Hand-over note after the visit to the joint purchasing office of the municipal water and electricity utilities.

Their meter workshops refit electronic modules by hand and want a two-station benchtop screwdriving robot: one person loads one station while the machine works at the other. The framework contract takes 300 machines a year. It goes to the lowest price that meets the specification, so our works cost has to stay near 4,000 euros.

- Screws: steel M2 x 6 pan heads to ISO 7045, head 4 mm across and 1.6 mm high, tightened to 0.2 to 0.35 N m. Some sit at the bottom of pockets 10 mm wide and 20 mm deep.
- Pace: 5 s a screw, fetching included.
- Jigs: theirs, up to 160 mm wide, 130 mm deep and 80 mm high, held by M4 screws in varying places. Screw heads lie 10 to 80 mm above the jig's seat, anywhere on the jig.
- Loads: 10 kg on each station, and 5 kg on the head for cameras or other tools.
- Axis speed 500 mm/s; repeatability 0.1 mm.
- Bench bay: 950 mm wide, 850 mm deep, 800 mm high under a shelf, leads included. The lifting trolley takes 90 kg.
- Supply: 220 V or 110 V, 360 W at most, and shop air at 0.5 MPa. Dry indoor rooms.
- An emergency stop must take the power off the axes and the screwdriver, must not let the head fall, and must need a deliberate reset.
- Their own fitters do the repairs, with hand tools and the machine standing on its bench. Spares are called for over ten years, so few kinds, please.

We have the usual machine builder's shop: saws, lathes, mills, sheet-metal work, welding, coating and an assembly bay. Outside suppliers do castings, mouldings, extrusions, gears, springs, circuit boards and surface treatment.

# The design

**Where the screws are, and who moves**

Two jigs 160 mm wide must be reached by one driver, because a second driver and feeder would eat the cost aim. A turntable could swap the jigs, but it ties the stations together and the head would still need a Y axis. I choose a fixed bridge with an X-Z head over two Y tables that run out to the operator in turn.

The screw presenter stands between the tables. Placed outside them, it would make the longest trip 425 mm; in the middle that trip is 235 mm. The bought presenter is 118 mm wide over its side plates, so the 180 mm wide tables sit 310 mm apart. The outermost screws are then 2 x (155 + 80) = 470 mm apart, and X gets 500 mm. The clear width between the uprights follows: 500 travel + 102 for the stop spacer on the carriage + 2 x (4 overtravel + 15 buffer) = 640 mm.

The bit works in one plane, y = 275. A jig needs its table's centre between 210 and 340 there, and loading wants it at 112, which puts the jig's rear edge 98 mm ahead of the bit. That takes 228 mm; I give Y 300. Z gets 100, which puts the nozzle's mouth 5 to 105 mm above the table.

**One drive for four axes**

A ball screw of 10 mm lead would have to turn at 3,000 rpm for 500 mm/s, where a stepper has little torque left. A 20-tooth pulley on a 3 mm belt gives 60 mm a turn, so 500 rpm is enough. The belt is also cheaper and simpler to stock: motor frame, pulley, idler, grip and home switch are the same on all four axes.

At 0.9 N m the belt pulls 0.9 x 2π / 0.06 = 94 N, with a peak of 125 N. With my mass estimates:

- Y: table 1.7 kg + 10 kg load, 94 / 11.7 = 8 m/s².
- X: carriage 5 kg, slide 2.4 kg, payload 5 kg, 94 / 12.4 = 7.6 m/s².
- Z: slide and payload weigh 73 N, which leaves 21 N, or 2.8 m/s² upward.

Z's power-off brake of 1.5 N m holds 157 N at the belt, so I leave out a balance spring. The encoder's 1,000 lines give 60 / 4,000 = 0.015 mm a count. The belt's back stands 0.2 mm proud in its toothed grip and is squeezed there, so the grip adds no play.

Each table runs on one 20 mm rail with two blocks. The worst screw thrust, 48 N at 94 mm from the rail, tips it with 4.5 N m, and a centred 10 kg load adds 98 N x 14 mm = 1.4 N m: small for that guide, as one block is rated at about 270 N m. X has two 15 mm rails 52 mm apart: 5 kg at the bit, 180 mm ahead of the rail seats, puts 49 x 180 / 52 = 170 N on each, and the head's own weight adds to it. Z has one 15 mm rail with two blocks.

**A light frame from long sections**

A solid steel deck 15 mm thick would weigh 40 kg, nearly half the trolley's limit. Sides, decks, table beds, uprights, beam and Z housing are therefore extruded in 6063-T6. At 300 machines a year the dies should pay, and each section brings its own ribs, ducts and screw bosses; only the rail seats, holes, slots and notches are machined. A cast base would need a pattern and more milling for the same seats.

Two 10 mm end plates in 6061-T6 close the base and hold the sides, decks and table beds between them. The Y beds are troughs sunk between the decks, so the table covers stand only 26 mm above the deck. The Y motors hang under the beds and end 5 mm above the floor. Saddles, fixture plates and the head's plates, clamps and brackets are milled from 6061-T6. Console, floor and motor box are folded or cut from painted DC01 steel, and the Z housing's front cover is folded from 5052-H32. Nothing is moulded for us. Each fixture plate is 180 x 150 x 8 mm with 63 M4 threads on a grid of 20 x 19 mm, since the jigs' holes vary.

**Getting an M2 screw into a 10 mm pocket**

Blow feed would need jaws and a side tube at the mouth, which do not enter a 10 mm pocket. I pick the screw up by vacuum in a nozzle 6.95 mm across that stands out 37 mm and gives way by 10, so 27 mm are always left for the 20 mm pocket. The nozzle is turned in 303 stainless, its body in brass and the bit's sealing bush in phosphor bronze. Other screw sizes take their own nozzle and bit.

The bought driver gives 0.04 to 0.39 N m at 1,000 rpm and reports its clutch. It rides on a 12 mm miniature guide. A cylinder in line above it would end near 611 + 60 + 142 = 813 mm, over the shelf height, so the 16 mm cylinder stands 37.5 mm beside the bit. It gives 100 N at 5 bar. A spring between its post and the driver sets the thrust at 18 to 48 N over 20 mm of float. The price is 48 x 37.5 = 1.8 N m on the guide.

Dowels locate clamp, nozzle bracket and tool plate; dowels and a shoulder locate the feed guide. So the bit runs on the nozzle's axis without adjustment. The presenter slides in two deck slots until its pickup point lies under the bit, and two thumb screws lock it.

**Power, air and leads**

Four supplies, four drives, the safety relay and our controller board sit on one tray, all screwed from above. The stop button's two contacts drop the relay. That cuts the 36 V for the motors, the 30 V for the driver and the 24 V for the feed valve and Z's brake: the brake closes and the valve draws the bit in. The start button resets it.

Two made-up leads, one for power and one for signals, plug in between the rear panel and the box over the X motor. From there a cable chain on the beam feeds the head. Regulator and valves hang on the right upright, and tubes loop behind the beam. An inductive ring sensor sits on the left cap.

**Building and mending it**

Each Y unit is finished on the bench, then dowelled and screwed between the end plates. Floor and tray follow, then the bridge, Z unit and head, and last the decks, presenter and console. For service the console comes off by six side screws, the presenter by its two thumb screws, the decks tilt out once their end screws are undone, and the tray lies open. Belt tension is set by draw screws from the front, through the right upright, and from under the Z housing.

**Check against the note**

- Jig size and screw positions: met where the jig stands at most 27 mm above the seat of a screw's head; a taller wall close by would meet the nozzle's body. Before release I ask the buyer whether low screws have such walls; nozzle and bit would then have to be longer, and the head higher. The bit reaches x = -258 to +241 against ±235, and the nozzle's mouth 5 to 105 mm in height. The jigs' fastening isn't shown: I still need their hole patterns from the buyer, and for holes off the grid, clamps or an adapter plate must be drawn.
- Pocket: met, 6.95 mm in 10 and at least 27 mm long.
- Torque: met, up to 0.39 N m.
- Pace: to be tested. Two far trips take 1.1 s and 15 turns 0.9 s; with Z and feed strokes I expect about 3.5 s.
- Loads and 500 mm/s: within the belt forces above on estimated masses, before friction; to be tested. Cameras and other tools go on three M4 threads, 22 mm apart in the left edge of the Z plate, as the plate's face has only two free positions there. The 5 kg may have their centre up to 60 mm out from that edge, and no further forward than the bit; Z's two blocks then take 49 x 135 / 58 = 114 N each sideways, and 49 x 111 / 58 = 94 N each forward or back. If X runs onto its buffer, with about 1,100 N on 12.4 kg, the 5 kg pull with 440 N, up to 64 mm ahead of the plate's back, and 440 x 64 / 4 / 3 = 2,350 N on each screw is under the 3,000 N that an M4 clamps with.
- Repeatability: to be tested.
- Bay: met as drawn, still without panels and light curtains: 820 mm over gauge and ring sensor, about 740 mm from console to lead loops, about 720 mm to the cable's arch.
- Mass: 80 kg specified, under the trolley's 90 kg; to be weighed with panels and light curtains on.
- Supply: 220 V and 110 V met, as all four supplies take both. The 360 W are to be tested: the supplies' outputs add up to 325 W, which at 88% efficiency would draw 369 W if all ran full at once. But the driver takes only 45 W and the presenter 15 W, so 200 + 50 + 45 + 15 = 310 W, or 352 W from the mains. If the test shows more than 360 W, the drives' current must be set lower.
- Air: met for the feed, 100 N at 0.5 MPa against a thrust of 48 N; the suction is to be tested.
- Stop: provided as asked, to be tested. X and the tables have no brake and coast once their power is off; how far, and whether they must be braked first, has to be settled with the light curtains' circuit.
- Repair at the bench: met with hand tools, though the decks, Y units and X motor also need access from the rear. Spares: one drive kit, though Z's motor has a brake and there are three belt lengths. Ten years' supply of the bought units is still to be agreed with their makers.
- Cost: not costed; it must be, against the 4,000 euros, before release. Belts, the shared kit, extrusions and the single driver serve it.

Weak spots: the machine is open, with no guard or light curtain, and must not be used so. Before release it must get fixed panels round the head, and at each station a light curtain that stops that table, and the head too if it is there or about to enter; their safe circuit, room in the bay, cost and weight are still to be worked out. Each axis has a switch at one end only; the other end is a limit in the controller. If that fails at full speed, the loaded X carriage brings 0.5 x 12.4 x 0.5² = 1.55 J to its buffer, and the peak pull of 125 N over 4 mm of give adds 0.5 J: 2.05 J, the most of the four axes. A buffer of 90 Shore A would take 1.5 J, which is 0.55 J too little. All axes therefore have urethane of 95 Shore A, about half as stiff again: 1.5 x 1.5 = 2.25 J, and I order it for 2.2 J. That is only 7% more, on estimated masses and without the motor's rotor, so it isn't proven: the carriage must be weighed and the buffer tried, and X gets thicker buffers if these fall short.

design.py (build123d, millimetres) builds the pieces and their assembly, and ends with product, the parts list, where each made piece names the folder of its shop programs. Its other words: bodies: what moves as one, the first standing still; joins: how the copies of a body hold; joints: a tree, each at 0 in the pose drawn; stops: copies that meet at the end of a range; loops: pins that close a linkage; couples: gears, screws, belts and cables; springs: their two ends; cables: drawn only; order: each copy with the way it comes from, and how far; show: about six seconds of the product at work; carries: the load of its use; yearly: how many are made in a year; spec: the ratings, loads, sizes and flows of such a product; drives: what moves each axis; tools: tool points with their payload. Part 1 of 5:

FILE: design.py
"""Benchtop screwdriving robot: a bridge with an X-Z head and one electric driver, over two Y tables and a screw presenter."""

import math
from functools import cache

from build123d import *


# ---------------------------------------------------------------- fasteners
# Screws in rails, drives, saddles and the head go in with medium threadlocker, unless they are bought with a locking patch.
PITCH = {3: 0.5, 4: 0.7, 5: 0.8, 6: 1, 8: 1.25, 10: 1}  # M10 is the fine thread of the cylinder and the bit bush
CORE = {3: 2.5, 4: 3.3, 5: 4.2, 6: 5, 8: 6.8}
CLEAR = {3: 3.4, 4: 4.5, 5: 5.5, 6: 6.6, 8: 9}
HEAD_BORE = {3: 6, 4: 7.5, 5: 9, 6: 10.5, 8: 14}
STANDOFF_D = {3: 4.2, 4: 7.1}
LEAD_IN = 0.4
PRESS = 0.02  # a reamed seat lies this far under its pin, a slip hole this far over
RUN, SLIP = 0.05, 0.03  # clearance of a running and of a locating fit, off the shaft


def grid(firsts, seconds):
    return [(a, b) for a in firsts for b in seconds]


def pair(half, middle=0):
    return (middle - half, middle + half)


def row(count, step, middle=0):
    return [middle + (k - (count - 1) / 2) * step for k in range(count)]


def shifted(pattern, a, b=0):
    return [(p + a, q + b) for p, q in pattern]


# ---------------------------------------------------------------- base
BASE_W, DECK_L, DECK_Z, FOOT_H = 640, 535, 130, 24
DECK_T = 15  # hollow sections
END_T = 10
SHEET, BEND_R = 1.5, 1.5
SIDE_W, SIDE_WALL, SIDE_FLANGE = 26, 12, 14
THICK_SHEET = 3
FLOOR_Z, CHIN_Z = FOOT_H + THICK_SHEET, FOOT_H + SHEET
FLOOR_W = 632
SIDE_PORTS = [(-13, 34), (-13, 121.5)]  # from the outer face
FLOOR_SCREW_X = -18  # from the outer face
FLOOR_SCREW_Y, FOOT_Y = (130, 270, 410), (45, 490)
FOOT_D = 36
TABLE_X, BED_W = 155, 95
DECK_GAP = 0.6  # at each seam, for the extrusions' tolerance
DECK_UNDERCUT = 2  # so that a section can be tilted out upward
INNER_DECK_W = TABLE_X - BED_W / 2 - 1.5 * DECK_GAP
OUTER_DECK_W = BASE_W / 2 - SIDE_W - TABLE_X - BED_W / 2 - 2 * DECK_GAP
INNER_DECK_X, OUTER_DECK_X = (INNER_DECK_W + DECK_GAP) / 2, BASE_W / 2 - SIDE_W - DECK_GAP - OUTER_DECK_W / 2
DECK_PORT = 12  # end screws, from a section's edge
FRONT_WINDOWS = [(0, 68, 150, 50), (-200, 66, 190, 50), (200, 66, 190, 50)]  # x, z, width, height: a key reaches the Y tensioners' lock screws through them
REAR_WINDOW = (0, 74, 204, 68)
WINDOW_R = 8
FRAME_EARTH_AT = (-112, 74)  # on the rear plate

# console
CHEEK_T, LEDGE, SLOPE, SLOPE_L, SEAM = THICK_SHEET, 17, 50, 113, 0.2
FRONT_W, CHIN_PLAY = BASE_W - 2 * CHEEK_T, 1  # the console's ledge rests on the front plate, and its chin passes under it
CONSOLE_W = FRONT_W - 2 * SEAM
NOSE_Y = -LEDGE - SLOPE_L * math.cos(math.radians(SLOPE))
NOSE_Z = DECK_Z - SLOPE_L * math.sin(math.radians(SLOPE))
CONSOLE_LINE = [(-SEAM, DECK_Z), (-LEDGE, DECK_Z), (NOSE_Y, NOSE_Z), (NOSE_Y, FOOT_H), (-SEAM, FOOT_H)]
PANEL = Pos(0, (NOSE_Y - LEDGE) / 2, (NOSE_Z + DECK_Z) / 2) * Rot(SLOPE, 0, 0)
SCREEN_W, SCREEN_H = 115, 86
SURROUND_W, SURROUND_H = 171, 108
SCREEN_STUDS, SCREEN_EAR = grid(pair(70), pair(46)), 4
STOP_AT, START_AT, POWER_AT = grid((-275, -200, 226), [-3])
BUTTON_D, POWER_D, PANEL_PLAY = 22, 16, 0.3  # IEC 60947-5-1 panel holes
CHEEK_SCREWS, NOSE_SCREW = grid([-END_T / 2], (44, 106)), (-74, 34)
NOSE_LUG_L, NOSE_LUG_H = 22, 17
CHIN_EARTH_AT = (175, -40)
CHIN_VENTS = grid(row(28, 10), [-45])  # the fan draws its air through them

# rear panel, in its own frame: x across as seen from behind, y up
REAR_PANEL_W, REAR_PANEL_H = 246, 88
REAR_PANEL = Plane((0, DECK_L + END_T + SHEET, REAR_WINDOW[1]), (-1, 0, 0), (0, 1, 0)).location
REAR_PANEL_SCREWS = grid(pair(116), pair(22))
FAN_X, FAN_SIZE, FAN_T = -65, 60, 15
FAN_SCREWS = grid(pair(25, FAN_X), pair(25))
FAN_SLOTS = [(FAN_X, y, length) for y, length in zip(row(7, 7), (30, 44, 50, 52, 50, 44, 30))]
INLET_X, INLET_W, INLET_H = 0, 29, 33  # IEC 60320 C14 with fuse drawer
INLET_SCREWS = grid(pair(20, INLET_X), [0])
TRUNK_D, SIGNAL_D = 20, 28  # threads of the round sockets, for power and for signals
SOCKET_L, PLUG_L = 14, 50  # inside and outside the wall
PANEL_SOCKETS = {TRUNK_D: (84, 16), SIGNAL_D: (48, 13)}
GLAND_AT, GLAND_D, GLAND_BORE = (45, -20), 16, 5
PANEL_EARTH_AT = (86, -22)

# floor and electrics tray
# Each unit stands on feet whose screws lie under a deck section, clear of the Y beds, and are turned from above.
TRAY_W, TRAY_L, TRAY_T, TRAY_Y, TRAY_Z = 570, 440, THICK_SHEET, 235, 32
TRAY_POSTS = grid(pair(272), row(3, 200, TRAY_Y))
TRAY_TOP = TRAY_Z + TRAY_T
VENTS = grid(row(24, 10, -155), [490])
VENT_W, VENT_L = 4, 50
EAR_L, EAR_T = 10, 3
MOTOR_SUPPLY_AT, MOTOR_SUPPLY_SIZE = (-40, 298), (115, 215, 30)
SUPPLY_AT, SUPPLY_SIZE = grid([62], (240, 362)), (82, 99, 30)
ADAPTER_AT, ADAPTER_SIZE = (228, 345), (51, 78, 28)
DRIVE_AT, DRIVE_SIZE = [(x, y) for y in (220, 90) for x in pair(228)], (75, 102, 34)
RELAY_AT, RELAY_SIZE = (-232, 355), (90, 100, 23)
TERMINAL_AT, TERMINAL_HOLES, TERMINAL_H, TERMINAL_WAYS = (40, 440), grid(pair(52), [0]), 17, row(9, 10)
EARTH_AT = grid((-45, -75), [440])  # the first stud takes the incoming earth and nothing else
BOARD_AT, BOARD_W, BOARD_L, BOARD_T, BOARD_LIFT = (0, 105), 200, 130, 1.6, 7
BOARD_HOLES = grid(row(3, 94), pair(59))
BOARD_Z = TRAY_TOP + BOARD_LIFT
# the controller's sockets: four drives and four home switches along the rear edge, the rest along the front
DRIVE_SOCKETS = grid((-74, 74, -22, 22), [57])
HOME_SOCKETS = grid((-54, 54, -41, 41), [57])
SOCKETS = dict(power=(-78, -56), panel=(-52, -57), relay=(-39, -57), screen=(-24, -57), brake=(-12, -55), valves=(18, -55), head=(42, -57), presenter=(63, -57), fan=(78, -57))
SOCKET_PITCH = dict(ZH=1.5, PH=2, XH=2.5, VH=3.96)  # JST series
PEG_D, PEG_AT = 1.45, (-1.5, 3.4)  # the peg that keys a JST VH socket, from its first pin
PEG_HOLES = [p for name, pins in (("brake", 2), ("valves", 4)) for p in shifted([PEG_AT], row(pins, SOCKET_PITCH["VH"], SOCKETS[name][0])[0], SOCKETS[name][1])]

# ---------------------------------------------------------------- drive kit of all four belt axes
# Its frame: x along the travel toward the motor, z = 0 under the saddle, y = 0 between the belt's runs.
FLOOR_DEPTH, FLOOR_T = 30, 8
MOTOR_FACE = -FLOOR_DEPTH - FLOOR_T
MOTOR_SIZE, MOTOR_L, MOTOR_FLANGE, ENCODER_D, ENCODER_L, BRAKE_L = 57, 54, 5, 50, 18, 34
MOTOR_HOLES, PILOT_D, SHAFT_D, SHAFT_L = grid(pair(23.57), pair(23.57)), 38.1, 8, 30  # NEMA 23, with a long shaft
SHAFT_FLAT, FLAT_L = SHAFT_D / 2 - 0.5, 25
PILOT_BORE = PILOT_D + 0.1
PULLEY_TEETH, BELT_PITCH, PULLEY_D, FLANGE_D = 20, 3, 18.34, 24  # HTD 3M
BELT_W, BELT_BACK, BELT_Z, BELT_PLAY = 15, 1.25, -14.5, 0.2
WHEEL_W, FLANGE_T, HUB_D, HUB_L = 18, 1, 18, 10
WHEEL_Z = BELT_Z - WHEEL_W / 2
BEARING_BORE, BEARING_D, BEARING_W = 5, 13, 4  # 695
SPACER_D, SPACER_PLAY = 7.5, 0.1
# The tension block is a fork that holds the idler's pin at both ends. A draw screw in its web pulls each run to 65 N, and two screws then lock it.
TENSION_W, TENSION_T, TENSION_H, TENSION_SLOT_L, TENSION_SLOT_W = 16, 5.5, 28.5, 11, 5
FORK_WEB, FORK_FOOT, FORK_JAW, FORK_R, FORK_PLAY, DRAW_Z = (-18, -13), 12.5, 7, 3, 1, -18
TENSION_HOLES = grid(pair(8), [0])
PIN_D, PIN_L, PIN_THREAD, PIN_HEAD, PIN_SLOT, PIN_SLOT_DEPTH = BEARING_BORE, 24, 6.5, 4, 1, 1.3
GRIP_L, GRIP_H, GRIP_BACK = 24, 28.5, 0.5
BELT_OUTSIDE, BELT_SQUEEZE = PULLEY_D / 2 + BELT_BACK, 0.2  # the belt's back stands proud of the grip's lands, so that the belt plate clamps it without backlash
GRIP_FACE = BELT_OUTSIDE - BELT_SQUEEZE
GRIP_TOP_HOLES = grid(pair(7), [4.5])
GRIP_CROSS_HOLES = grid([0], pair(11, BELT_Z))
GRIP_TEETH, TOOTH_W, TOOTH_DEPTH = 7, 2, 1.2
BELT_PLATE_T, FLAG_T, FLAG_REACH = 3, 1, 24
SWITCH_HOLES, SWITCH_LEAD_D = grid([0], pair(9.5)), 4.8
# The controller keeps each axis within its travel. Beyond the overtravel the saddle meets a urethane buffer, which takes 2.2 J in 4 mm.
OVERTRAVEL, BUFFER_D, BUFFER_L, BUFFER_STUD = 4, 10, 15, 6

# guides: rail width and height; block height, width, length; block holes along, across; screw; rail counterbore depth
GUIDE_20 = dict(rail=(20, 17.5), block=(30, 44, 77.5), holes=(36, 32), screw=5, sunk=8.5, pitch=60)  # HG20
GUIDE_15 = dict(rail=(15, 12.5), block=(24, 34, 57), holes=(26, 26), screw=4, sunk=5.3, pitch=60)  # EG15
GUIDE_12 = dict(rail=(12, 8), block=(13, 27, 45), holes=(20, 20), screw=3, sunk=4.5, pitch=25)  # MGN12
DATUM_H = 2.5  # the shoulder that a rail is set against


def block_holes(guide, middles=((0, 0),)):
    along, across = guide["holes"]
    return [p for u, v in middles for p in grid(pair(along / 2, u), pair(across / 2, v))]


# ---------------------------------------------------------------- Y units: x along the bed from its front end, y across
Y_TRAVEL, Y_POSE, Y_LEVEL = 300, 112, 142
Y_FRAMES = [Plane((x, 0, Y_LEVEL), (0, 1, 0), (0, 0, 1)).location for x in pair(TABLE_X)]
Y_RAIL_V, Y_RAIL_U, Y_RAIL_L, Y_RAIL_COUNT = -14, 263, 480, 8
Y_RAIL_HOLES = grid(row(Y_RAIL_COUNT, GUIDE_20["pitch"], Y_RAIL_U), [Y_RAIL_V])
Y_BLOCKS = grid(pair(39.5), [Y_RAIL_V])
Y_KIT = dict(v=22.5, motor=490, idler=32.5, grip=0, switch=Y_POSE + Y_TRAVEL + FLAG_REACH)
BED_FOOT_W, BED_WALL = 108, 5
BED_PORTS = grid(pair(48), [-32.5])
BED_DOWELS, BED_DOWEL_D = grid(pair(38), [MOTOR_FACE + FLOOR_T / 2]), 4
BED_LIP_PORTS, Y_COVER_PORTS = grid(pair(43), [-5]), grid(pair(53), [11])
Y_COVER_W, Y_COVER_TOP, Y_COVER_SKIRT, COVER_T = 112, 14, 6, 2
Y_END_T, Y_END_NECK = 2, -2
Y_SADDLE_L, Y_SADDLE_W, Y_SADDLE_T, Y_WING_L, Y_WING_T, Y_POST_H, Y_POST_W = 144, 90, 10, 70, 6.5, 19, 14
Y_SUNK, BAR_SUNK = 5.2, 4.5  # counterbores in saddle and table, and in the stop bars
BAR_W, BAR_T, BAR_SEAT, BAR_SCREWS = 98, 12, -1, grid([0], pair(43.25))  # a stop bar lies across the bed's lips at each end
Y_REACH = OVERTRAVEL + Y_SADDLE_L / 2 + BUFFER_L + BAR_T / 2
Y_BARS = (Y_POSE - Y_REACH, Y_POSE + Y_TRAVEL + Y_REACH)
TABLE_W, TABLE_L, TABLE_T = 180, 150, 8
TABLE_HOLES = grid(row(7, 20), row(9, 19))
TABLE_SCREWS = grid(pair(22.5), pair(64))

# ---------------------------------------------------------------- bridge
UPRIGHT_W, UPRIGHT_D, UPRIGHT_Y, BRIDGE_TOP, CAP_T = 35, 100, 428, 467, 6
UPRIGHT_WALL, UPRIGHT_VOID, UPRIGHT_RIB = 10, 16, 3
UPRIGHT_BOLTS, UPRIGHT_DOWELS, UPRIGHT_DOWEL_D = grid((25, 75), (48, 106)), grid((25, 75), [77]), 6
BEAM_BOLT_ACCESS, DOWEL_ACCESS = 9.5, 10
CAP_SCREWS = [(11, 5), (30.5, 20), (30.5, 46), (30.5, 95)]
SENSOR_AT, SENSOR_HOLES = (22, 40), grid([0], pair(4.5))
REGULATOR_Y, REGULATOR_Z, REGULATOR_DROP = 27, 254, 25
REGULATOR_SCREWS = grid(pair(12, REGULATOR_Y), [REGULATOR_Z - REGULATOR_DROP])
VALVE_Y, VALVE_Z = 78, (390, 290)  # the upper coil ends under the chain's lane
VALVE_HOLES = [(-9, -12), (9, 12)]

# the beam's frame: x along it to the left, y downward, z toward the viewer
X_TRAVEL, HEAD_X, X_LEVEL_Y, X_MIDDLE_Z = 500, -135, 430, 420
X_FRAME = Plane((0, X_LEVEL_Y, X_MIDDLE_Z), (-1, 0, 0), (0, -1, 0)).location
X_SEAT = -GUIDE_15["block"][0]
X_SINK = 24  # the belt runs in a channel behind the rails
BEAM_HALF, BEAM_WALL, CHANNEL_HALF, STRIP_T, STRIP_W = 44, 6, 17.5, 3, 50
BEAM_BACK = X_LEVEL_Y - UPRIGHT_Y - UPRIGHT_D
X_RAIL_V, X_RAIL_L, X_RAIL_COUNT = pair(26), 636, 11
X_RAIL_HOLES = grid(row(X_RAIL_COUNT, GUIDE_15["pitch"]), X_RAIL_V)
X_BLOCKS = grid(pair(29), X_RAIL_V)
X_GRIP_U = -17
X_KIT = dict(v=0, motor=289, idler=-300.5, grip=X_GRIP_U, switch=X_TRAVEL / 2 + X_GRIP_U + FLAG_REACH)
# The grip's spacer runs between the blocks, and its ends meet the buffers on the uprights
SPACER_L, SPACER_W, SPACER_SCREWS = BASE_W - X_TRAVEL - 2 * (OVERTRAVEL + BUFFER_L), 17, grid(pair(38), [0])
X_BUFFER_AT = [(X_LEVEL_Y + X_SINK / 2 - UPRIGHT_Y, X_MIDDLE_Z)]
X_DRAW_AT = [(X_LEVEL_Y + X_SINK - DRAW_Z - UPRIGHT_Y, X_MIDDLE_Z)]
BEAM_PORTS = grid(pair(31), (-29, -57))
BEAM_DOWELS, BEAM_DOWEL_D = grid(pair(22.5), [-29]), 5
BEAM_NOTCHES = [(251, 31), (-272, 17)]  # in the back: the motor's and the tension screws'; from x outward, half height
STRIP_SCREWS = grid((230, 90, -40, -150), [-43])  # under the chain
COVER_L, COVER_Z, COVER_H, COVER_FACE_Y, COVER_WALL, COVER_BEVEL, COVER_R = 702, 422, 74, 411, 2.5, 8, 10
COVER_SCREWS = grid(pair(343), pair(21, COVER_Z))
COVER_BLOCK_L, COVER_BLOCK_H = 16, 51
X_SADDLE_L, X_SADDLE_H, X_SADDLE_T, ARM_L, ARM_T, ARM_V, ARM_REACH = 110, 88, 10, 84, 12, 50, 30
ARM_SCREWS, ARM_DOWELS, ARM_DOWEL_D = grid(pair(36), pair(ARM_V)), grid([-6], pair(ARM_V)), 6
BOX_X, BOX_W, BOX_Z, BOX_H, BOX_DEPTH = -295, 118, 419, 96, 60  # over the X motor
BOX_SPACERS = [(-338, 420), (-245, 440)]
# in the box's walls, across and from its rim: the sockets and the presenter's lead below, a notch for the chain's leads above
BOX_SOCKETS = {TRUNK_D: (0, 42), SIGNAL_D: (37, 37)}
GROMMET_AT, GROMMET_D, GROMMET_BORE = (-27, 43), 8, 4
NOTCH_AT, NOTCH_W, NOTCH_BORE = (6, 30), 23, 20

# cable chain
LINK_PITCH, LINK_H, LINK_W, LINK_TURN = 19, 18, 47, 18
CHAIN_Y, CHAIN_X, CHAIN_Z = 491.5, -232.5, BRIDGE_TOP + LINK_H / 2 + 0.5
FIXED_LINKS, LOOSE_LINKS, LYING_LINKS = 17, 24, 4
SAG_LINKS, SAG = 4, 6  # the last links rise to the bracket by this angle
CHAIN_END_L, CHAIN_END_T = 35, 4
CHAIN_FOOT_SCREWS, CHAIN_HEAD_SCREWS = grid([-27], pair(6.5)), grid([14], pair(10))

# ---------------------------------------------------------------- Z unit: x upward from the body's foot, y to the left, z toward the viewer
Z_TRAVEL, Z_POSE, Z_UP = 100, 170, 8
Z_FOOT, Z_L, Z_W, Z_WALL, Z_RIB, Z_BOSS, Z_END_T = 318, 292, 98, 4, 9, 8, 6
Z_LEVEL_Y = X_LEVEL_Y - ARM_REACH + MOTOR_FACE
Z_FRAME = Plane((HEAD_X, Z_LEVEL_Y, Z_FOOT), (0, 0, 1), (0, -1, 0)).location
Z_RAIL_V, Z_RAIL_U, Z_RAIL_L, Z_RAIL_COUNT = -22, 128, 240, 4
Z_RAIL_HOLES = grid(row(Z_RAIL_COUNT, GUIDE_15["pitch"], Z_RAIL_U), [Z_RAIL_V])
Z_BLOCKS = grid(pair(29), [Z_RAIL_V])
Z_KIT = dict(v=12, motor=260, idler=23, grip=0, switch=Z_POSE + Z_UP + FLAG_REACH)
Z_MOUNT_SCREWS = [(X_MIDDLE_Z - Z_FOOT - v, u) for u, v in ARM_SCREWS]
Z_MOUNT_DOWELS = [(X_MIDDLE_Z - Z_FOOT - v, u) for u, v in ARM_DOWELS]
Z_PORTS, HOOD_PORTS = grid(pair(44.5), (-5, -34)), grid(pair(44.5), (-58, -94))
HOOD_L, HOOD_BACK, HOOD_WALL = 110, -115, 4  # over the Z motor
HOOD_WINDOW = ENCODER_D + 2  # the brake stands out through the back
Z_COVER_W, Z_COVER_FACE, Z_COVER_FLANGE, Z_COVER_BEND = 64, 22, 14, 55
Z_COVER_HEM = (Z_COVER_W / 2 + Z_COVER_FLANGE * math.cos(math.radians(Z_COVER_BEND)), Z_COVER_FACE - Z_COVER_FLANGE * math.sin(math.radians(Z_COVER_BEND)))
Z_COVER_SCREW_V = pair(21)
Z_COVER_SCREWS = grid((-Z_END_T / 2, Z_L + Z_END_T / 2), Z_COVER_SCREW_V)
Z_SADDLE_L, Z_SADDLE_W, Z_SADDLE_T, Z_POST_H, Z_POST_W = 100, 80, 8, 23, 10
Z_PLATE_U, Z_PLATE_L, Z_PLATE_W, PLATE_T = -26, 88, 106, 8
Z_PLATE_HOLES = grid(row(4, 22), pair(47))
Z_PLATE_SCREWS = Z_PLATE_HOLES[2:4] + Z_PLATE_HOLES[6:]
CAMERA_THREADS = grid(row(3, 22), [PLATE_T / 2])  # in the plate's left edge, for cameras and other tools
# The lower buffer meets the floor of a notch in the saddle; the upper one stands on a spacer
Z_BUFFER_AT, Z_NOTCH_W = [(0, Z_SADDLE_T / 2)], 26
Z_NOTCH_U = BUFFER_L - (Z_POSE + Z_UP - Z_TRAVEL - OVERTRAVEL)
Z_SPACER_L = Z_L - BUFFER_L - (Z_POSE + Z_UP + OVERTRAVEL + Z_SADDLE_L / 2)
BRACKET_L, BRACKET_Y, BRACKET_FLANGE_Y, BRACKET_DROP, BRACKET_RELIEF = 65, (400, 515), (412, 468), 30, 1
BRACKET_SCREW_U = 274
EJECTOR_U, EJECTOR_HOLES, FILTER_Y = 214, grid([0], pair(30)), 29
HEAD_PLUG_AT, HEAD_PLUG_D, HEAD_PLUG_LEAN = (222, -76), 16, 40

# ---------------------------------------------------------------- head: origin on the bit's axis, at the middle of the driver's clamp
BIT_OFFSET, BIT_Y, CLAMP_Z = -8.5, 275, 461
HEAD = Pos(HEAD_X + BIT_OFFSET, BIT_Y, CLAMP_Z)
TOOL_BACK = Z_LEVEL_Y - Z_POST_H - PLATE_T - BIT_Y
TOOL_FACE = TOOL_BACK - PLATE_T
TOOL_X, TOOL_Z = (-32.5, 55.5), (-143, 48)
TOOL_SCREWS = grid(pair(23.5), (-38, 27))
# Dowels and a shoulder put driver, guide and nozzle on one line, and the tool plate back in its place
TOOL_DOWELS, TOOL_DOWEL_D = grid(pair(23.5), [-5.5]), 5
CLAMP_DOWELS, CLAMP_DOWEL_D, HEAD_DOWEL_D, SHOULDER_H = grid(pair(19.75), [0]), 4, 3, 2
FEED, FLOAT, NOZZLE_FLOAT = 45, 20, 10  # strokes: the float outlasts the nozzle's and the 8 that the bit passes its seat
FEED_RAIL_Z, FEED_RAIL_L, FEED_RAIL_COUNT, FEED_BLOCK_Z = -20, 120, 5, -6
FEED_RAIL_HOLES = grid([0], row(FEED_RAIL_COUNT, GUIDE_12["pitch"], FEED_RAIL_Z))
FEED_RAIL_PINS = grid([-(GUIDE_12["rail"][0] + HEAD_DOWEL_D) / 2], pair(50, FEED_RAIL_Z))
FEED_BLOCK_HOLES = block_holes(GUIDE_12, [(0, FEED_BLOCK_Z)])
SLIDE_BACK = TOOL_FACE - GUIDE_12["block"][0]
SLIDE_FACE = SLIDE_BACK - PLATE_T
SLIDE_HALF, SLIDE_Z, SLIDE_SUNK, SLIDE_CORNER = 25.5, (-33, 19), 3, 10  # the cut corner passes the cylinder's bracket
BARREL_D, CLAMP_W, CLAMP_H, CLAMP_GAP, CAP_FRONT = 31, 49, 20, 1, -21
CAP_BOLTS, CLAMP_BOLTS, CLAMP_SEAT = grid(pair(19.75), pair(5.25)), grid([0], pair(5.5)), 20
CYLINDER_X = 37.5
LUG_W, LUG_FRONT, LUG_BUSH_D, POST_D = 24, -10, 10, 8
LUG_TOP = SLIDE_Z[0] + PLATE_T
LUG_SCREWS = grid(pair(6, CYLINDER_X), [SLIDE_Z[0] + PLATE_T / 2])
SHELF_Z = 34  # underside of the cylinder's bracket
SHELF_OUTLINE = [(20, TOOL_FACE), (27, -7), (32, -13), (43, -13), (48, -7), (54, TOOL_FACE)]
SHELF_STEP, CYLINDER_NUT_H = 11, 4  # the bracket is thinned from this y forward, for the nut on the cylinder's nose
SHELF_SCREWS = grid((27, 47), [SHELF_Z + PLATE_T / 2])
COLLAR_D, COLLAR_Z, COLLAR_H, POST_TOP, POST_SHANK_D = 15, 17, 6, 27, 11
POST_THREADS = {4: 9, 5: 10}  # size: depth
# 18 to 48 N on the bit
THRUST = dict(wire=1.4, outer=14.5, active_coils=10, free_length=54, fitted_length=COLLAR_Z - LUG_TOP, ends="closed")
CYLINDER_PORT_Z = (10, 117)
NOZZLE_ARM_W, NOZZLE_FLANGE_W, NOZZLE_ARM_H, NOZZLE_ARM_FRONT, NOZZLE_ARM_BEVEL = 18, 45, 16, -11.5, 5
NOZZLE_SCREWS, NOZZLE_DOWELS = [grid(pair(x), [TOOL_Z[0] + NOZZLE_ARM_H / 2]) for x in (17, 10.5)]
NOZZLE_SET_Z = TOOL_Z[0] + 5.5
# the vacuum body, the nozzle and the bush stand on z = 0 at the body's underside
VACUUM_D, VACUUM_H, NECK_D, CHAMBER_D, NOZZLE_GUIDE, VACUUM_PORT_Z = 23, 15, 13, 9, 7, 10
VACUUM_TOP = VACUUM_H + NOZZLE_ARM_H
NOZZLE_D, NOZZLE_OUT, NOZZLE_BORE, NOZZLE_FLANGE_D, NOZZLE_FLANGE = 7, 37, 5, 8.2, 1.5
CROSS_HOLE_D, CROSS_HOLE_Z = 2.5, 5.5  # with the gap round the flange, it keeps the port open to the mouth over the whole float
# The mouth takes an ISO 7045 M2 head, 4 x 1.6, from 0.6 aside. M2 is tightened with 0.2 to 0.35 N m; each other size has its own nozzle and bit.
MOUTH_D, MOUTH_ANGLE, POCKET_D, POCKET_L, THROAT_D, THROAT_L = 5.6, 60, 4.2, 2.6, 3.2, 2
BUSH_THREAD, BUSH_L, BUSH_FLANGE_D, BUSH_FLANGE, BUSH_NOSE_D, RELIEF_D, RELIEF_W = 10, 5.5, 12, 2, 6.2, 8.4, 1.6
# 3.3 to 7.9 N: the vacuum draws the nozzle in with 2.3 N
NOZZLE_SPRING = dict(wire=0.6, outer=8, active_coils=6, free_length=24, fitted_length=VACUUM_TOP - BUSH_L - NOZZLE_GUIDE - NOZZLE_FLANGE, ends="closed")
BIT_D, BIT_L, BIT_TOP, BIT_NECK_D, BIT_NECK_L = 4, 100, -56, 2.5, 22
BUSH_BORE = BIT_D + 0.2
DRIVER_ROWS = [(10, 15.8), (35, 16), (60, 16.6), (83, 17.7), (102, 18), (116, 17.5), (126, 15.6), (133, 12.4)]  # height, half width
DRIVER_TOP, FERRITE_L = 142, 44

# ---------------------------------------------------------------- presenter: origin at the foot of its front face
PRESENTER_Y, PRESENTER_LIFT, PRESENTER_W, PICKUP_Y = 328, 6, 111, 17
PRESENTER = Pos(0, PRESENTER_Y, DECK_Z + PRESENTER_LIFT)
STEP_H, STEP_L, PRESENTER_H, PRESENTER_L = 61, 77, 135, 177
PRESENTER_LINE = [(0, 0), (0, STEP_H), (STEP_L, STEP_H), (STEP_L, PRESENTER_H, 6), (PRESENTER_L, PRESENTER_H), (PRESENTER_L, 0)]
# It stands pushed back. It is drawn forward in two slots until its pickup point lies under the bit, and two thumb screws lock it there
PRESENTER_REACH, PRESENTER_SPARE = PRESENTER_Y + PICKUP_Y - BIT_Y, 5
PRESENTER_TRAVEL = PRESENTER_REACH + PRESENTER_SPARE
SLOT_X, SLOT_W, DECK_WALL = 28, 7.2, 4.5  # the heads of the shoe's screws run in the slots, which open into a cell of the deck only
SHOE_W, SHOE_Y = 72, (107, 200)
SHOE_SCREWS, THUMB_SCREWS = grid(pair(SLOT_X), (117, 157)), grid(pair(SLOT_X), [192])
SLOT_ENDS = (PRESENTER_Y + SHOE_SCREWS[0][1] - PRESENTER_TRAVEL - 3.5, PRESENTER_Y + THUMB_SCREWS[0][1] + 2)
SLOT_AT, SLOT_L = (SLOT_X - INNER_DECK_X, sum(SLOT_ENDS) / 2), SLOT_ENDS[1] - SLOT_ENDS[0]
SLOT_NUT_W, SLOT_NUT_L, SLOT_NUT_T = 18, 24, 5


# ================================================================ features
def normal(way):
    return Vector(*[(name == way[1]) * int(way[0] + "1") for name in "XYZ"])


def face(way, level, pattern):
    """Places on a face that looks toward way; the pattern gives the other two coordinates in the order x, y, z."""
    k = "XYZ".index(way[1])
    return [Plane((*p[:k], level, *p[k:]), z_dir=normal(way)).location for p in pattern]


def block(xs, ys, zs, mode=Mode.ADD):
    with Locations((sum(xs) / 2, sum(ys) / 2, sum(zs) / 2)):
        Box(abs(xs[1] - xs[0]), abs(ys[1] - ys[0]), abs(zs[1] - zs[0]), mode=mode)


def boss(places, d, height):
    with Locations(*places):
        Cylinder(d / 2, height, align=(Align.CENTER, Align.CENTER, Align.MIN))


def drill(places, d, depth):
    with Locations(*places):
        Cylinder(d / 2, depth, align=(Align.CENTER, Align.CENTER, Align.MAX), mode=Mode.SUBTRACT)


def sink(places, d, mouth):
    with Locations(*places):
        Cone(d / 2, mouth / 2, (mouth - d) / 2, align=(Align.CENTER, Align.CENTER, Align.MAX), mode=Mode.SUBTRACT)


def tap(places, size, depth):
    """A blind thread, with the tap drill's hole two pitches deeper."""
    drill(places, size, depth)
    drill(places, CORE[size], depth + 2 * PITCH[size])


def counterbore(places, size, depth, sunk):
    drill(places, CLEAR[size], depth)
    drill(places, HEAD_BORE[size], sunk)


def countersink(places, size, depth):
    drill(places, CLEAR[size], depth)
    sink(places, CLEAR[size], 2.24 * size)


def ream(places, d, depth):
    drill(places, d, depth)
    sink(places, d, d + 2 * LEAD_IN)


def ream_blind(places, d, depth):
    """The drill goes a little deeper than the reamer."""
    ream(places, d, depth)
    drill(places, round(d - 0.2, 1), depth + 1.5)


def outline(points, radius=0):
    """A closed outline; a third number at a corner is that corner's own radius."""
    corners = [p[:2] for p in points]
    turning = sum(a[0] * b[1] - a[1] * b[0] for a, b in zip(corners, corners[1:] + corners[:1]))
    with BuildSketch(mode=Mode.PRIVATE) as sketch:
        Polygon(*(corners if turning > 0 else corners[::-1]), align=None)
        for p in points:
            if r := p[2] if len(p) > 2 else radius:
                fillet(sketch.vertices().sort_by_distance((*p[:2], 0))[0], r)
    return sketch.sketch


def mirrored(half):
    """The points of an outline that is alike to the left and right, from those of its right half."""
    return [*half, *[(-p[0], *p[1:]) for p in reversed(half)]]


def oblong(xs, ys, radius=0):
    return outline([(xs[0], ys[0]), (xs[1], ys[0]), (xs[1], ys[1]), (xs[0], ys[1])], radius)


def slot(x, y, length, width, angle=0):
    with BuildSketch(mode=Mode.PRIVATE) as sketch:
        with Locations((x, y)):
            SlotOverall(length, width, rotation=angle)
    return sketch.sketch


def folded(points, thickness, radius):
    """The section of a sheet whose outer face follows the points, turning left at each bend."""
    corners = [Vector(*p) for p in points]
    lefts = [(b - a).normalized().rotate(Axis.Z, 90) for a, b in zip(corners, corners[1:])]
    inner = [p + (a + b) * (thickness / (1 + a.dot(b))) for p, a, b in zip(corners, lefts[:1] + lefts, lefts + lefts[-1:])]
    ends = (0, len(corners) - 1)
    return outline([(p.X, p.Y, 0 if k in ends else radius + thickness) for k, p in enumerate(corners)] + [(p.X, p.Y, 0 if k in ends else radius) for k, p in enumerate(inner)][::-1])


def prism(axis, sketch, span, mode=Mode.ADD):
    """Extrudes a sketch along an axis; the sketch's x and y are the other two coordinates in the order x, y, z."""
    plane, along = {"X": Plane.YZ, "Y": Plane.XZ, "Z": Plane.XY}[axis], normal("+" + axis)
    extrude(Pos(along * min(span)) * (plane * sketch), abs(span[1] - span[0]), dir=along, mode=mode)


def turned(profile, mode=Mode.ADD):
    """Revolves an outline of (diameter, z) about the z axis."""
    revolve(Plane.XZ * outline([(d / 2, z) for d, z in profile]), Axis.Z, mode=mode)


def kit_holes(kit, floor=-FLOOR_DEPTH, wall=FLOOR_T, blind=()):
    """What the floor of a belt axis needs: the motor's pilot and threads, the tension slots and the home switch's holes."""
    back = floor - FLOOR_T
    motor = shifted(MOTOR_HOLES, kit["motor"], kit["v"])
    drill(face("-Z", back, [(kit["motor"], kit["v"])]), PILOT_BORE, FLOOR_T + 0.5 * (wall > FLOOR_T))
    sink(face("-Z", back, [(kit["motor"], kit["v"])]), PILOT_BORE, PILOT_BORE + 2 * LEAD_IN)
    drill(face("-Z", back, [p for k, p in enumerate(motor) if k not in blind]), 4, wall)
    if blind:
        tap(face("-Z", back, [motor[k] for k in blind]), 4, FLOOR_T + 0.2)
    for u, v in shifted(TENSION_HOLES, kit["idler"], kit["v"]):
        prism("Z", slot(u, v, TENSION_SLOT_L, TENSION_SLOT_W), (back, floor), Mode.SUBTRACT)
    drill(face("+Z", floor, shifted(SWITCH_HOLES, kit["switch"], kit["v"])), 3, FLOOR_T)
    drill(face("-Z", back, [(kit["switch"], kit["v"])]), SWITCH_LEAD_D, FLOOR_T)
    sink(face("-Z", back, [(kit["switch"], kit["v"])]), SWITCH_LEAD_D, SWITCH_LEAD_D + 2 * LEAD_IN)


# ================================================================ base
def side_section():
    lip, flange = (FLOOR_W - BASE_W) / 2 + 0.5, FLOOR_Z + SIDE_FLANGE
    return outline([(0, FOOT_H), (0, DECK_Z, 1.5), (-SIDE_W, DECK_Z, 0.8), (-SIDE_W, DECK_Z - DECK_T), (-SIDE_WALL, DECK_Z - DECK_T, 1.5), (-SIDE_WALL, flange, 1.5),
                    (-SIDE_W, flange), (-SIDE_W, FLOOR_Z), (lip, FLOOR_Z), (lip, FOOT_H)], 0.5)


def make_right_side():
    with BuildPart() as part:
        prism("Y", side_section(), (0, DECK_L))
        tap(face("-Y", 0, SIDE_PORTS) + face("+Y", DECK_L, SIDE_PORTS), 6, 15)
        drill(face("+X", 0, shifted(UPRIGHT_BOLTS, UPRIGHT_Y)), 8, SIDE_WALL)
        ream(face("+X", 0, shifted(UPRIGHT_DOWELS, UPRIGHT_Y)), UPRIGHT_DOWEL_D - PRESS, SIDE_WALL)
        drill(face("-Z", FLOOR_Z, grid([FLOOR_SCREW_X], FLOOR_SCREW_Y)), 4, SIDE_FLANGE)
        drill(face("-Z", FLOOR_Z, grid([FLOOR_SCREW_X], FOOT_Y)), 8, SIDE_FLANGE)
    return part.part


def make_left_side():
    return mirror(make_right_side(), Plane.YZ)


def deck_ports(width):
    return grid(pair(width / 2 - DECK_PORT), [0])


def deck_section(width):
    cell = (3, width / 2 - DECK_PORT - 5)
    skin = outline(mirrored([(width / 2, DECK_T / 2), (width / 2, DECK_T / 2 - 3), (width / 2 - DECK_UNDERCUT, -DECK_T / 2)]), 0.8)
    return skin - [oblong((s * cell[0], s * cell[1]), pair(DECK_T / 2 - DECK_WALL), 2) for s in (-1, 1)]


def make_outer_deck(width=OUTER_DECK_W):
    with BuildPart() as part:
        prism("Y", deck_section(width), (0, DECK_L))
        tap(face("-Y", 0, deck_ports(width)) + face("+Y", DECK_L, deck_ports(width)), 4, 12)
    return part.part


def make_right_inner_deck():
    with BuildPart() as part:
        add(make_outer_deck(INNER_DECK_W))
        prism("Z", slot(*SLOT_AT, SLOT_L, SLOT_W, 90), (0, DECK_T / 2), Mode.SUBTRACT)
    return part.part


def make_left_inner_deck():
    return mirror(make_right_inner_deck(), Plane.YZ)


def make_presenter_shoe():
    with BuildPart() as part:
        prism("Z", oblong(pair(SHOE_W / 2), SHOE_Y, 4), (-PRESENTER_LIFT, 0))
        drill(face("+Z", 0, SHOE_SCREWS + THUMB_SCREWS), CLEAR[4], PRESENTER_LIFT)
    return part.part


def make_slot_nut():
    """The wall of the deck's cell keeps it from turning."""
    with BuildPart() as part:
        prism("Z", oblong(pair(SLOT_NUT_W / 2), pair(SLOT_NUT_L / 2), 2), (-SLOT_NUT_T, 0))
        drill([Pos()], 4, SLOT_NUT_T)
    return part.part


DECK_X = {"inner": pair(INNER_DECK_X), "outer": pair(OUTER_DECK_X)}
SIDE_SCREWS = [(s * (BASE_W / 2 + x), z) for s in (-1, 1) for x, z in SIDE_PORTS]
DECK_SCREWS = [p for kind, width in (("inner", INNER_DECK_W), ("outer", OUTER_DECK_W)) for x in DECK_X[kind] for p in shifted(deck_ports(width), x, DECK_Z - DECK_T / 2)]
BED_SCREWS, BED_PINS = [[p for x in pair(TABLE_X) for p in shifted(pattern, x, Y_LEVEL)] for pattern in (BED_PORTS, BED_DOWELS)]
Y_DRAW_AT = grid(pair(TABLE_X, -Y_KIT["v"]), [Y_LEVEL + DRAW_Z])
END_SUNK = {6: 6.5, 5: 5.5, 4: 4.5}


def end_plate_holes(way, level, windows):
    """Both end plates carry the sides, the decks and the Y beds on the same screws, and the beds on the same dowels."""
    for size, pattern in ((6, SIDE_SCREWS), (5, BED_SCREWS), (4, DECK_SCREWS)):
        counterbore(face(way, level, pattern), size, END_T, END_SUNK[size])
    ream(face(way, level, BED_PINS), BED_DOWEL_D - PRESS, END_T)
    for x, z, width, height in windows:
        prism("Y", oblong(pair(width / 2, x), pair(height / 2, z), WINDOW_R), pair(END_T), Mode.SUBTRACT)


def make_front_plate():
    with BuildPart() as part:
        block(pair(FRONT_W / 2), (-END_T, 0), (CHIN_Z + CHIN_PLAY, DECK_Z - SHEET))
        end_plate_holes("-Y", -END_T, FRONT_WINDOWS)
        drill(face("-Y", -END_T, Y_DRAW_AT), CLEAR[4], END_T)
        tap(face("+X", FRONT_W / 2, CHEEK_SCREWS) + face("-X", -FRONT_W / 2, CHEEK_SCREWS), 4, 10)
    return part.part


def make_rear_plate():
    with BuildPart() as part:
        block(pair(BASE_W / 2), (0, END_T), (FOOT_H, DECK_Z))
        end_plate_holes("+Y", END_T, [REAR_WINDOW])
        drill(face("+Y", END_T, shifted(REAR_PANEL_SCREWS, *REAR_WINDOW[:2]) + [FRAME_EARTH_AT]), 4, END_T)
    return part.part


PANEL_HOLES = [(*STOP_AT, BUTTON_D + PANEL_PLAY), (*START_AT, BUTTON_D + PANEL_PLAY), (*POWER_AT, POWER_D + PANEL_PLAY), *[(x, y, 3) for x, y in SCREEN_STUDS]]


def make_console():
    with BuildPart() as part:
        prism("X", folded(CONSOLE_LINE, SHEET, BEND_R), pair(CONSOLE_W / 2))
        extrude(PANEL * oblong(pair(SCREEN_W / 2), pair(SCREEN_H / 2)), -SHEET, mode=Mode.SUBTRACT)
        for x, y, d in PANEL_HOLES:
            drill([PANEL * Pos(x, y)], d, SHEET)
        drill(face("-Z", FOOT_H, [CHIN_EARTH_AT]), 4, SHEET)
        prism("Z", Sketch([slot(x, y, VENT_L, VENT_W, 90) for x, y in CHIN_VENTS]), (FOOT_H, CHIN_Z), Mode.SUBTRACT)
    return part.part


def make_console_cheek():
    with BuildPart() as part:
        prism("X", outline([(y, z, BEND_R + SHEET if y < -SEAM else 0) for y, z in CONSOLE_LINE]), (0, CHEEK_T))
        drill(face("+X", CHEEK_T, [*CHEEK_SCREWS, NOSE_SCREW]), CLEAR[4], CHEEK_T)
    return part.part


def make_console_lug():
    """It stands on the chin, and takes a cheek's front screw."""
    (front, rear), top = pair(NOSE_LUG_L / 2, NOSE_SCREW[0]), CHIN_Z + NOSE_LUG_H
    with BuildPart() as part:
        prism("X", outline([(front, CHIN_Z), (rear, CHIN_Z), (rear, top, 4), (front, top, 4)]), (0, THICK_SHEET))
        drill(face("+X", THICK_SHEET, [NOSE_SCREW]), 4, THICK_SHEET)
    return part.part


FLOOR_SCREWS = grid(pair(BASE_W / 2 + FLOOR_SCREW_X), FLOOR_SCREW_Y)
FEET = grid(pair(BASE_W / 2 + FLOOR_SCREW_X), FOOT_Y)


def make_floor():
    with BuildPart() as part:
        prism("Z", oblong(pair(FLOOR_W / 2), (0.5, DECK_L - 0.5), 2) - [slot(x, y, VENT_L, VENT_W, 90) for x, y in VENTS], (0, THICK_SHEET))
        for pattern, d in ((FLOOR_SCREWS, CLEAR[4]), (FEET, CLEAR[8]), (TRAY_POSTS, STANDOFF_D[4])):
            drill(face("+Z", THICK_SHEET, pattern), d, THICK_SHEET)
    return part.part


def ear_holes(size):
    """The screw holes in a unit's feet: one at each end, or two where it is wide."""
    return grid(pair(0.35 * size[0]) if size[0] > 100 else [0], pair((size[1] + EAR_L) / 2))


SUPPLIES = [(MOTOR_SUPPLY_AT, MOTOR_SUPPLY_SIZE), *[(at, SUPPLY_SIZE) for at in SUPPLY_AT], (ADAPTER_AT, ADAPTER_SIZE)]
GEAR = [*SUPPLIES, *[(at, DRIVE_SIZE) for at in DRIVE_AT], (RELAY_AT, RELAY_SIZE)]
TRAY_THREADS = [p for at, size in GEAR for p in shifted(ear_holes(size), *at)] + shifted(TERMINAL_HOLES, *TERMINAL_AT)
BOARD_POSTS = shifted(BOARD_HOLES, *BOARD_AT)


def make_tray():
    with BuildPart() as part:
        prism("Z", oblong(pair(TRAY_W / 2), pair(TRAY_L / 2, TRAY_Y), 5), (0, TRAY_T))
        for pattern, d in ((TRAY_POSTS, CLEAR[4]), (TRAY_THREADS, 3), (BOARD_POSTS, STANDOFF_D[3]), (EARTH_AT, 4)):
            drill(face("+Z", TRAY_T, pattern), d, TRAY_T)
    return part.part


def make_rear_panel():
    with BuildPart() as part:
        cutouts = [slot(x, y, length, VENT_W) for x, y, length in FAN_SLOTS] + [oblong(pair(INLET_W / 2, INLET_X), pair(INLET_H / 2), 2)]
        prism("Z", oblong(pair(REAR_PANEL_W / 2), pair(REAR_PANEL_H / 2), 3) - cutouts, (-SHEET, 0))
        for pattern, d in ((REAR_PANEL_SCREWS, CLEAR[4]), (FAN_SCREWS + INLET_SCREWS, CLEAR[3]), ([PANEL_EARTH_AT], 4), ([GLAND_AT], GLAND_D + PANEL_PLAY)):
            drill(face("+Z", 0, pattern), d, SHEET)
        for d, at in PANEL_SOCKETS.items():
            drill(face("+Z", 0, [at]), d + PANEL_PLAY, SHEET)
    return part.part


def make_controller_board():
    with BuildPart() as part:
        block(pair(BOARD_W / 2), pair(BOARD_L / 2), (0, BOARD_T))
        drill(face("+Z", BOARD_T, BOARD_HOLES), 3.2, BOARD_T)
        drill(face("+Z", BOARD_T, PEG_HOLES), PEG_D, BOARD_T)
    return part.part


# ================================================================ drive kit
def make_idler_pin():
    """Its head clamps the inner rings, and lies in the fork's upper jaw."""
    head = SPACER_D - SLIP
    with BuildPart() as part:
        turned([(0, PIN_HEAD), (head - 0.6, PIN_HEAD), (head, PIN_HEAD - 0.3), (head, 0), (PIN_D, 0), (PIN_D, 0.6 - PIN_L), (PIN_D - 1.2, -PIN_L), (0, -PIN_L)])
        block(pair(SPACER_D), pair(PIN_SLOT / 2), (PIN_HEAD - PIN_SLOT_DEPTH, PIN_HEAD), Mode.SUBTRACT)
    return part.part


def make_tension_block():
    (back, web), jaw = FORK_WEB, WHEEL_Z + FLOOR_DEPTH + WHEEL_W + FORK_PLAY
    with BuildPart() as part:
        prism("Y", outline([(back, 0), (FORK_FOOT, 0), (FORK_FOOT, TENSION_T), (web, TENSION_T, FORK_R), (web, jaw, FORK_R), (FORK_JAW, jaw), (FORK_JAW, TENSION_H), (back, TENSION_H)]), pair(TENSION_W / 2))
        ream(face("+Z", TENSION_H, [(0, 0)]), SPACER_D, TENSION_H - jaw)
        drill(face("-Z", 0, [(0, 0)]), 5, TENSION_T)
        drill(face("-Z", 0, TENSION_HOLES), 4, TENSION_T)
        drill(face("-X", back, [(0, FLOOR_DEPTH + DRAW_Z)]), 4, web - back)
    return part.part


def make_belt_grip():
    """Seven teeth of the belt lie in its grooves, between two lands that limit the belt plate's squeeze."""
    bed = pair(BELT_W / 2 + BELT_PLAY, BELT_Z)
    with BuildPart() as part:
        block(pair(GRIP_L / 2), (GRIP_BACK, GRIP_FACE), (-GRIP_H, 0))
        block(pair(GRIP_L / 2), (PULLEY_D / 2, GRIP_FACE), bed, Mode.SUBTRACT)
        for u in row(GRIP_TEETH, BELT_PITCH):
            prism("Y", slot(u, BELT_Z, bed[1] - bed[0], TOOTH_W, 90), (PULLEY_D / 2 - TOOTH_DEPTH, GRIP_FACE), Mode.SUBTRACT)
        drill(face("+Y", GRIP_FACE, GRIP_CROSS_HOLES), CLEAR[3], GRIP_FACE)
        tap(face("+Z", 0, GRIP_TOP_HOLES), 4, 9)
    return part.part


def make_belt_plate():
    with BuildPart() as part:
        prism("Y", oblong(pair(GRIP_L / 2), (-GRIP_H, -0.5), 1.5), (0, BELT_PLATE_T))
        drill(face("-Y", 0, GRIP_CROSS_HOLES), 3, BELT_PLATE_T)
    return part.part


def make_flag():
    low, high, tip = BELT_Z - 6, BELT_Z + 2, FLAG_REACH + 2
    with BuildPart() as part:
        prism("Y", outline([(-5, -GRIP_H), (5, -GRIP_H), (5, low), (tip, low), (tip, high), (5, high), (5, -0.5), (-5, -0.5)], 1), pair(FLAG_T / 2))
        drill(face("-Y", -FLAG_T / 2, GRIP_CROSS_HOLES), CLEAR[3], FLAG_T)
    return part.part


X_GRIP_HOLES = shifted(GRIP_TOP_HOLES, X_KIT["grip"], X_KIT["v"])


def make_grip_spacer():
    with BuildPart() as part:
        block(pair(SPACER_L / 2), pair(SPACER_W / 2), (-X_SINK, 0))
        drill(face("+Z", 0, X_GRIP_HOLES), CLEAR[4], X_SINK)
        tap(face("+Z", 0, SPACER_SCREWS), 4, 9)
    return part.part


# ================================================================ Y units
def datum(guide, v, seat, side, width=3):
    """The shoulder beside a rail's seat."""
    edge = v + side * guide["rail"][0] / 2
    return oblong((edge, edge + side * width), (seat - 1, seat + DATUM_H))


def y_bed_section():
    wall, ledge = BED_W / 2 - BED_WALL, DECK_Z - DECK_T - Y_LEVEL
    trough = outline(mirrored([(BED_FOOT_W / 2, MOTOR_FACE), (BED_FOOT_W / 2, ledge), (BED_W / 2, ledge), (BED_W / 2, BAR_SEAT), (wall - 3.5, BAR_SEAT), (wall - 3.5, -9), (wall, -12), (wall, -FLOOR_DEPTH)]), 0.5)
    return trough + datum(GUIDE_20, Y_RAIL_V, -FLOOR_DEPTH, -1)

def make_y_bed():
    with BuildPart() as part:
        prism("X", y_bed_section(), (0, DECK_L))
        kit_holes(Y_KIT, blind=(1, 3))
        drill(face("+Z", -FLOOR_DEPTH, Y_RAIL_HOLES), 5, FLOOR_T)
        tap(face("+Z", BAR_SEAT, [p for u in Y_BARS for p in shifted(BAR_SCREWS, u)]), 4, 8)
        ream(face("-X", 0, BED_DOWELS) + face("+X", DECK_L, BED_DOWELS), BED_DOWEL_D + PRESS, 12)
        tap(face("-X", 0, BED_PORTS) + face("+X", DECK_L, BED_PORTS), 5, 13)
        tap(face("-X", 0, BED_LIP_PORTS) + face("+X", DECK_L, BED_LIP_PORTS), 3, 8)
    return part.part


def make_stop_bar():
    with BuildPart() as part:
        block(pair(BAR_T / 2), pair(BAR_W / 2), (0, BAR_T))
        counterbore(face("+Z", BAR_T, BAR_SCREWS), 4, BAR_T, BAR_SUNK)
        drill(face("+X", BAR_T / 2, [(0, BAR_T / 2)]), 4, BAR_T)
    return part.part


def y_cover_section():
    edge, hem = Y_COVER_W / 2, Y_COVER_TOP - Y_COVER_SKIRT
    return outline(mirrored([(edge, Y_COVER_TOP, 1.5), (edge, hem), (edge - Y_COVER_SKIRT, hem), (edge - Y_COVER_SKIRT, Y_COVER_TOP - COVER_T - 0.5)]), 0.5)


def make_y_cover():
    with BuildPart() as part:
        prism("X", y_cover_section(), (0, DECK_L))
        tap(face("-X", 0, Y_COVER_PORTS) + face("+X", DECK_L, Y_COVER_PORTS), 3, 8)
    return part.part


def make_y_end_plate():
    with BuildPart() as part:
        prism("X", outline(mirrored([(Y_COVER_W / 2, Y_COVER_TOP, 1.5), (Y_COVER_W / 2, Y_END_NECK, 3), (BED_W / 2, Y_END_NECK, 1), (BED_W / 2, DECK_Z + SEAM - Y_LEVEL, 1)])), (0, Y_END_T))
        drill(face("+X", Y_END_T, BED_LIP_PORTS + Y_COVER_PORTS), CLEAR[3], Y_END_T)
    return part.part


Y_GRIP_HOLES = shifted(GRIP_TOP_HOLES, Y_KIT["grip"], Y_KIT["v"])


def make_y_saddle():
    post = TABLE_SCREWS[-1][1]
    tip = post + Y_POST_W / 2
    half = [(Y_WING_L / 2, tip, 2), (Y_WING_L / 2, Y_SADDLE_W / 2, 6), (Y_SADDLE_L / 2, Y_SADDLE_W / 2, 3)]
    with BuildPart() as part:
        prism("Z", outline(mirrored(half + [(u, -v, r) for u, v, r in reversed(half)])), (0, Y_POST_H))
        block(pair(Y_SADDLE_L), pair(tip - Y_POST_W), (Y_SADDLE_T, Y_POST_H), Mode.SUBTRACT)
        for s in (-1, 1):
            block(pair(Y_SADDLE_L), (s * Y_SADDLE_W / 2, s * (tip - Y_POST_W)), (Y_WING_T, Y_POST_H), Mode.SUBTRACT)
        counterbore(face("+Z", Y_SADDLE_T, block_holes(GUIDE_20, Y_BLOCKS)), 5, Y_SADDLE_T, Y_SUNK)
        counterbore(face("+Z", Y_SADDLE_T, Y_GRIP_HOLES), 4, Y_SADDLE_T, Y_SUNK)
        tap(face("+Z", Y_POST_H, TABLE_SCREWS), 5, 12)
    return part.part


def make_fixture_plate():
    with BuildPart() as part:
        prism("Z", oblong(pair(TABLE_L / 2), pair(TABLE_W / 2), 3), (0, TABLE_T))
        drill(face("+Z", TABLE_T, TABLE_HOLES), 4, TABLE_T)
        counterbore(face("+Z", TABLE_T, TABLE_SCREWS), 5, TABLE_T, Y_SUNK)
    return part.part


# ================================================================ bridge
BEAM_BOLTS, BEAM_PINS = [[(X_LEVEL_Y - n - UPRIGHT_Y, X_MIDDLE_Z - v) for v, n in pattern] for pattern in (BEAM_PORTS, BEAM_DOWELS)]
VALVE_SCREWS = [p for z in VALVE_Z for p in shifted(VALVE_HOLES, VALVE_Y, z)]


def upright_section():
    void = (UPRIGHT_WALL, UPRIGHT_WALL + UPRIGHT_VOID)
    front, rear = pair(UPRIGHT_RIB / 2, UPRIGHT_D / 2)
    return oblong((0, UPRIGHT_W), (0, UPRIGHT_D), 1) - [oblong(void, ys, 1) for ys in ((UPRIGHT_WALL, front), (rear, UPRIGHT_D - UPRIGHT_WALL))]


@cache
def upright():
    """Its bolts bear on the inner wall, and go in through larger holes in the outer one."""
    with BuildPart() as part:
        prism("Z", upright_section(), (FOOT_H, BRIDGE_TOP - CAP_T))
        for pattern, d, access in ((UPRIGHT_BOLTS, CLEAR[8], HEAD_BORE[8]), (BEAM_BOLTS, CLEAR[5], BEAM_BOLT_ACCESS), (UPRIGHT_DOWELS, None, DOWEL_ACCESS)):
            drill(face("+X", UPRIGHT_W, pattern), access, UPRIGHT_W - UPRIGHT_WALL - UPRIGHT_VOID)
            if d:
                drill(face("-X", 0, pattern), d, UPRIGHT_WALL)
        ream(face("-X", 0, UPRIGHT_DOWELS), UPRIGHT_DOWEL_D + PRESS, UPRIGHT_WALL)
        ream(face("-X", 0, BEAM_PINS), BEAM_DOWEL_D + PRESS, UPRIGHT_WALL)
        tap(face("-X", 0, X_BUFFER_AT), 4, 7.1)
        drill(face("-Y", 0, shifted(COVER_SCREWS[2:], -BASE_W / 2)), 3, UPRIGHT_WALL + 1)
        tap(face("+Z", BRIDGE_TOP - CAP_T, CAP_SCREWS), 3, 7.5)
    return part.part


def make_right_upright():
    outer_wall = UPRIGHT_W - UPRIGHT_WALL - UPRIGHT_VOID
    with BuildPart() as part:
        add(upright())
        drill(face("+X", UPRIGHT_W, X_DRAW_AT), HEAD_BORE[4], outer_wall)
        drill(face("-X", 0, X_DRAW_AT), CLEAR[4], UPRIGHT_WALL)
        drill(face("+X", UPRIGHT_W, REGULATOR_SCREWS), 4, outer_wall)
        drill(face("+X", UPRIGHT_W, VALVE_SCREWS), 3, outer_wall + 1)
    return part.part


def make_left_upright():
    with BuildPart() as part:
        add(mirror(upright(), Plane.YZ, mode=Mode.PRIVATE))
        drill(face("+Y", UPRIGHT_D, shifted(BOX_SPACERS[:1], BASE_W / 2)), 4, UPRIGHT_WALL)
    return part.part


def make_right_cap():
    with BuildPart() as part:
        prism("Z", oblong((0, UPRIGHT_W), (0, UPRIGHT_D), 1), (0, CAP_T))
        countersink(face("+Z", CAP_T, CAP_SCREWS), 3, CAP_T)
    return part.part


def make_left_cap():
    plain = mirror(make_right_cap(), Plane.YZ)
    with BuildPart() as part:
        add(plain)
        drill(face("+Z", CAP_T, shifted(SENSOR_HOLES, -SENSOR_AT[0], SENSOR_AT[1])), 3, CAP_T)
    return part.part


X_FLOOR = -FLOOR_DEPTH - X_SINK
CHAIN_FOOT_HOLES = [(-CHAIN_X - x, X_LEVEL_Y - CHAIN_Y - y) for x, y in CHAIN_FOOT_SCREWS]


def beam_section():
    step, top, inner = -1 - STRIP_W, -BEAM_HALF - STRIP_T, BEAM_HALF - BEAM_WALL
    skin = outline([(BEAM_HALF, X_SEAT), (CHANNEL_HALF, X_SEAT), (CHANNEL_HALF, X_FLOOR), (-CHANNEL_HALF, X_FLOOR), (-CHANNEL_HALF, X_SEAT), (-BEAM_HALF, X_SEAT),
                    (-BEAM_HALF, step), (top, step, 0.8), (top, BEAM_BACK, 1), (BEAM_HALF, BEAM_BACK, 1)], 0.5)
    cells = [oblong((s * 21, s * (inner - 1)), (X_FLOOR + 2, X_SEAT - 10), 0.5) for s in (-1, 1)]
    duct = oblong(pair(inner), (BEAM_BACK + BEAM_WALL, X_FLOOR - FLOOR_T), 2)
    return skin + datum(GUIDE_15, X_RAIL_V[1], X_SEAT, 1) - cells - duct
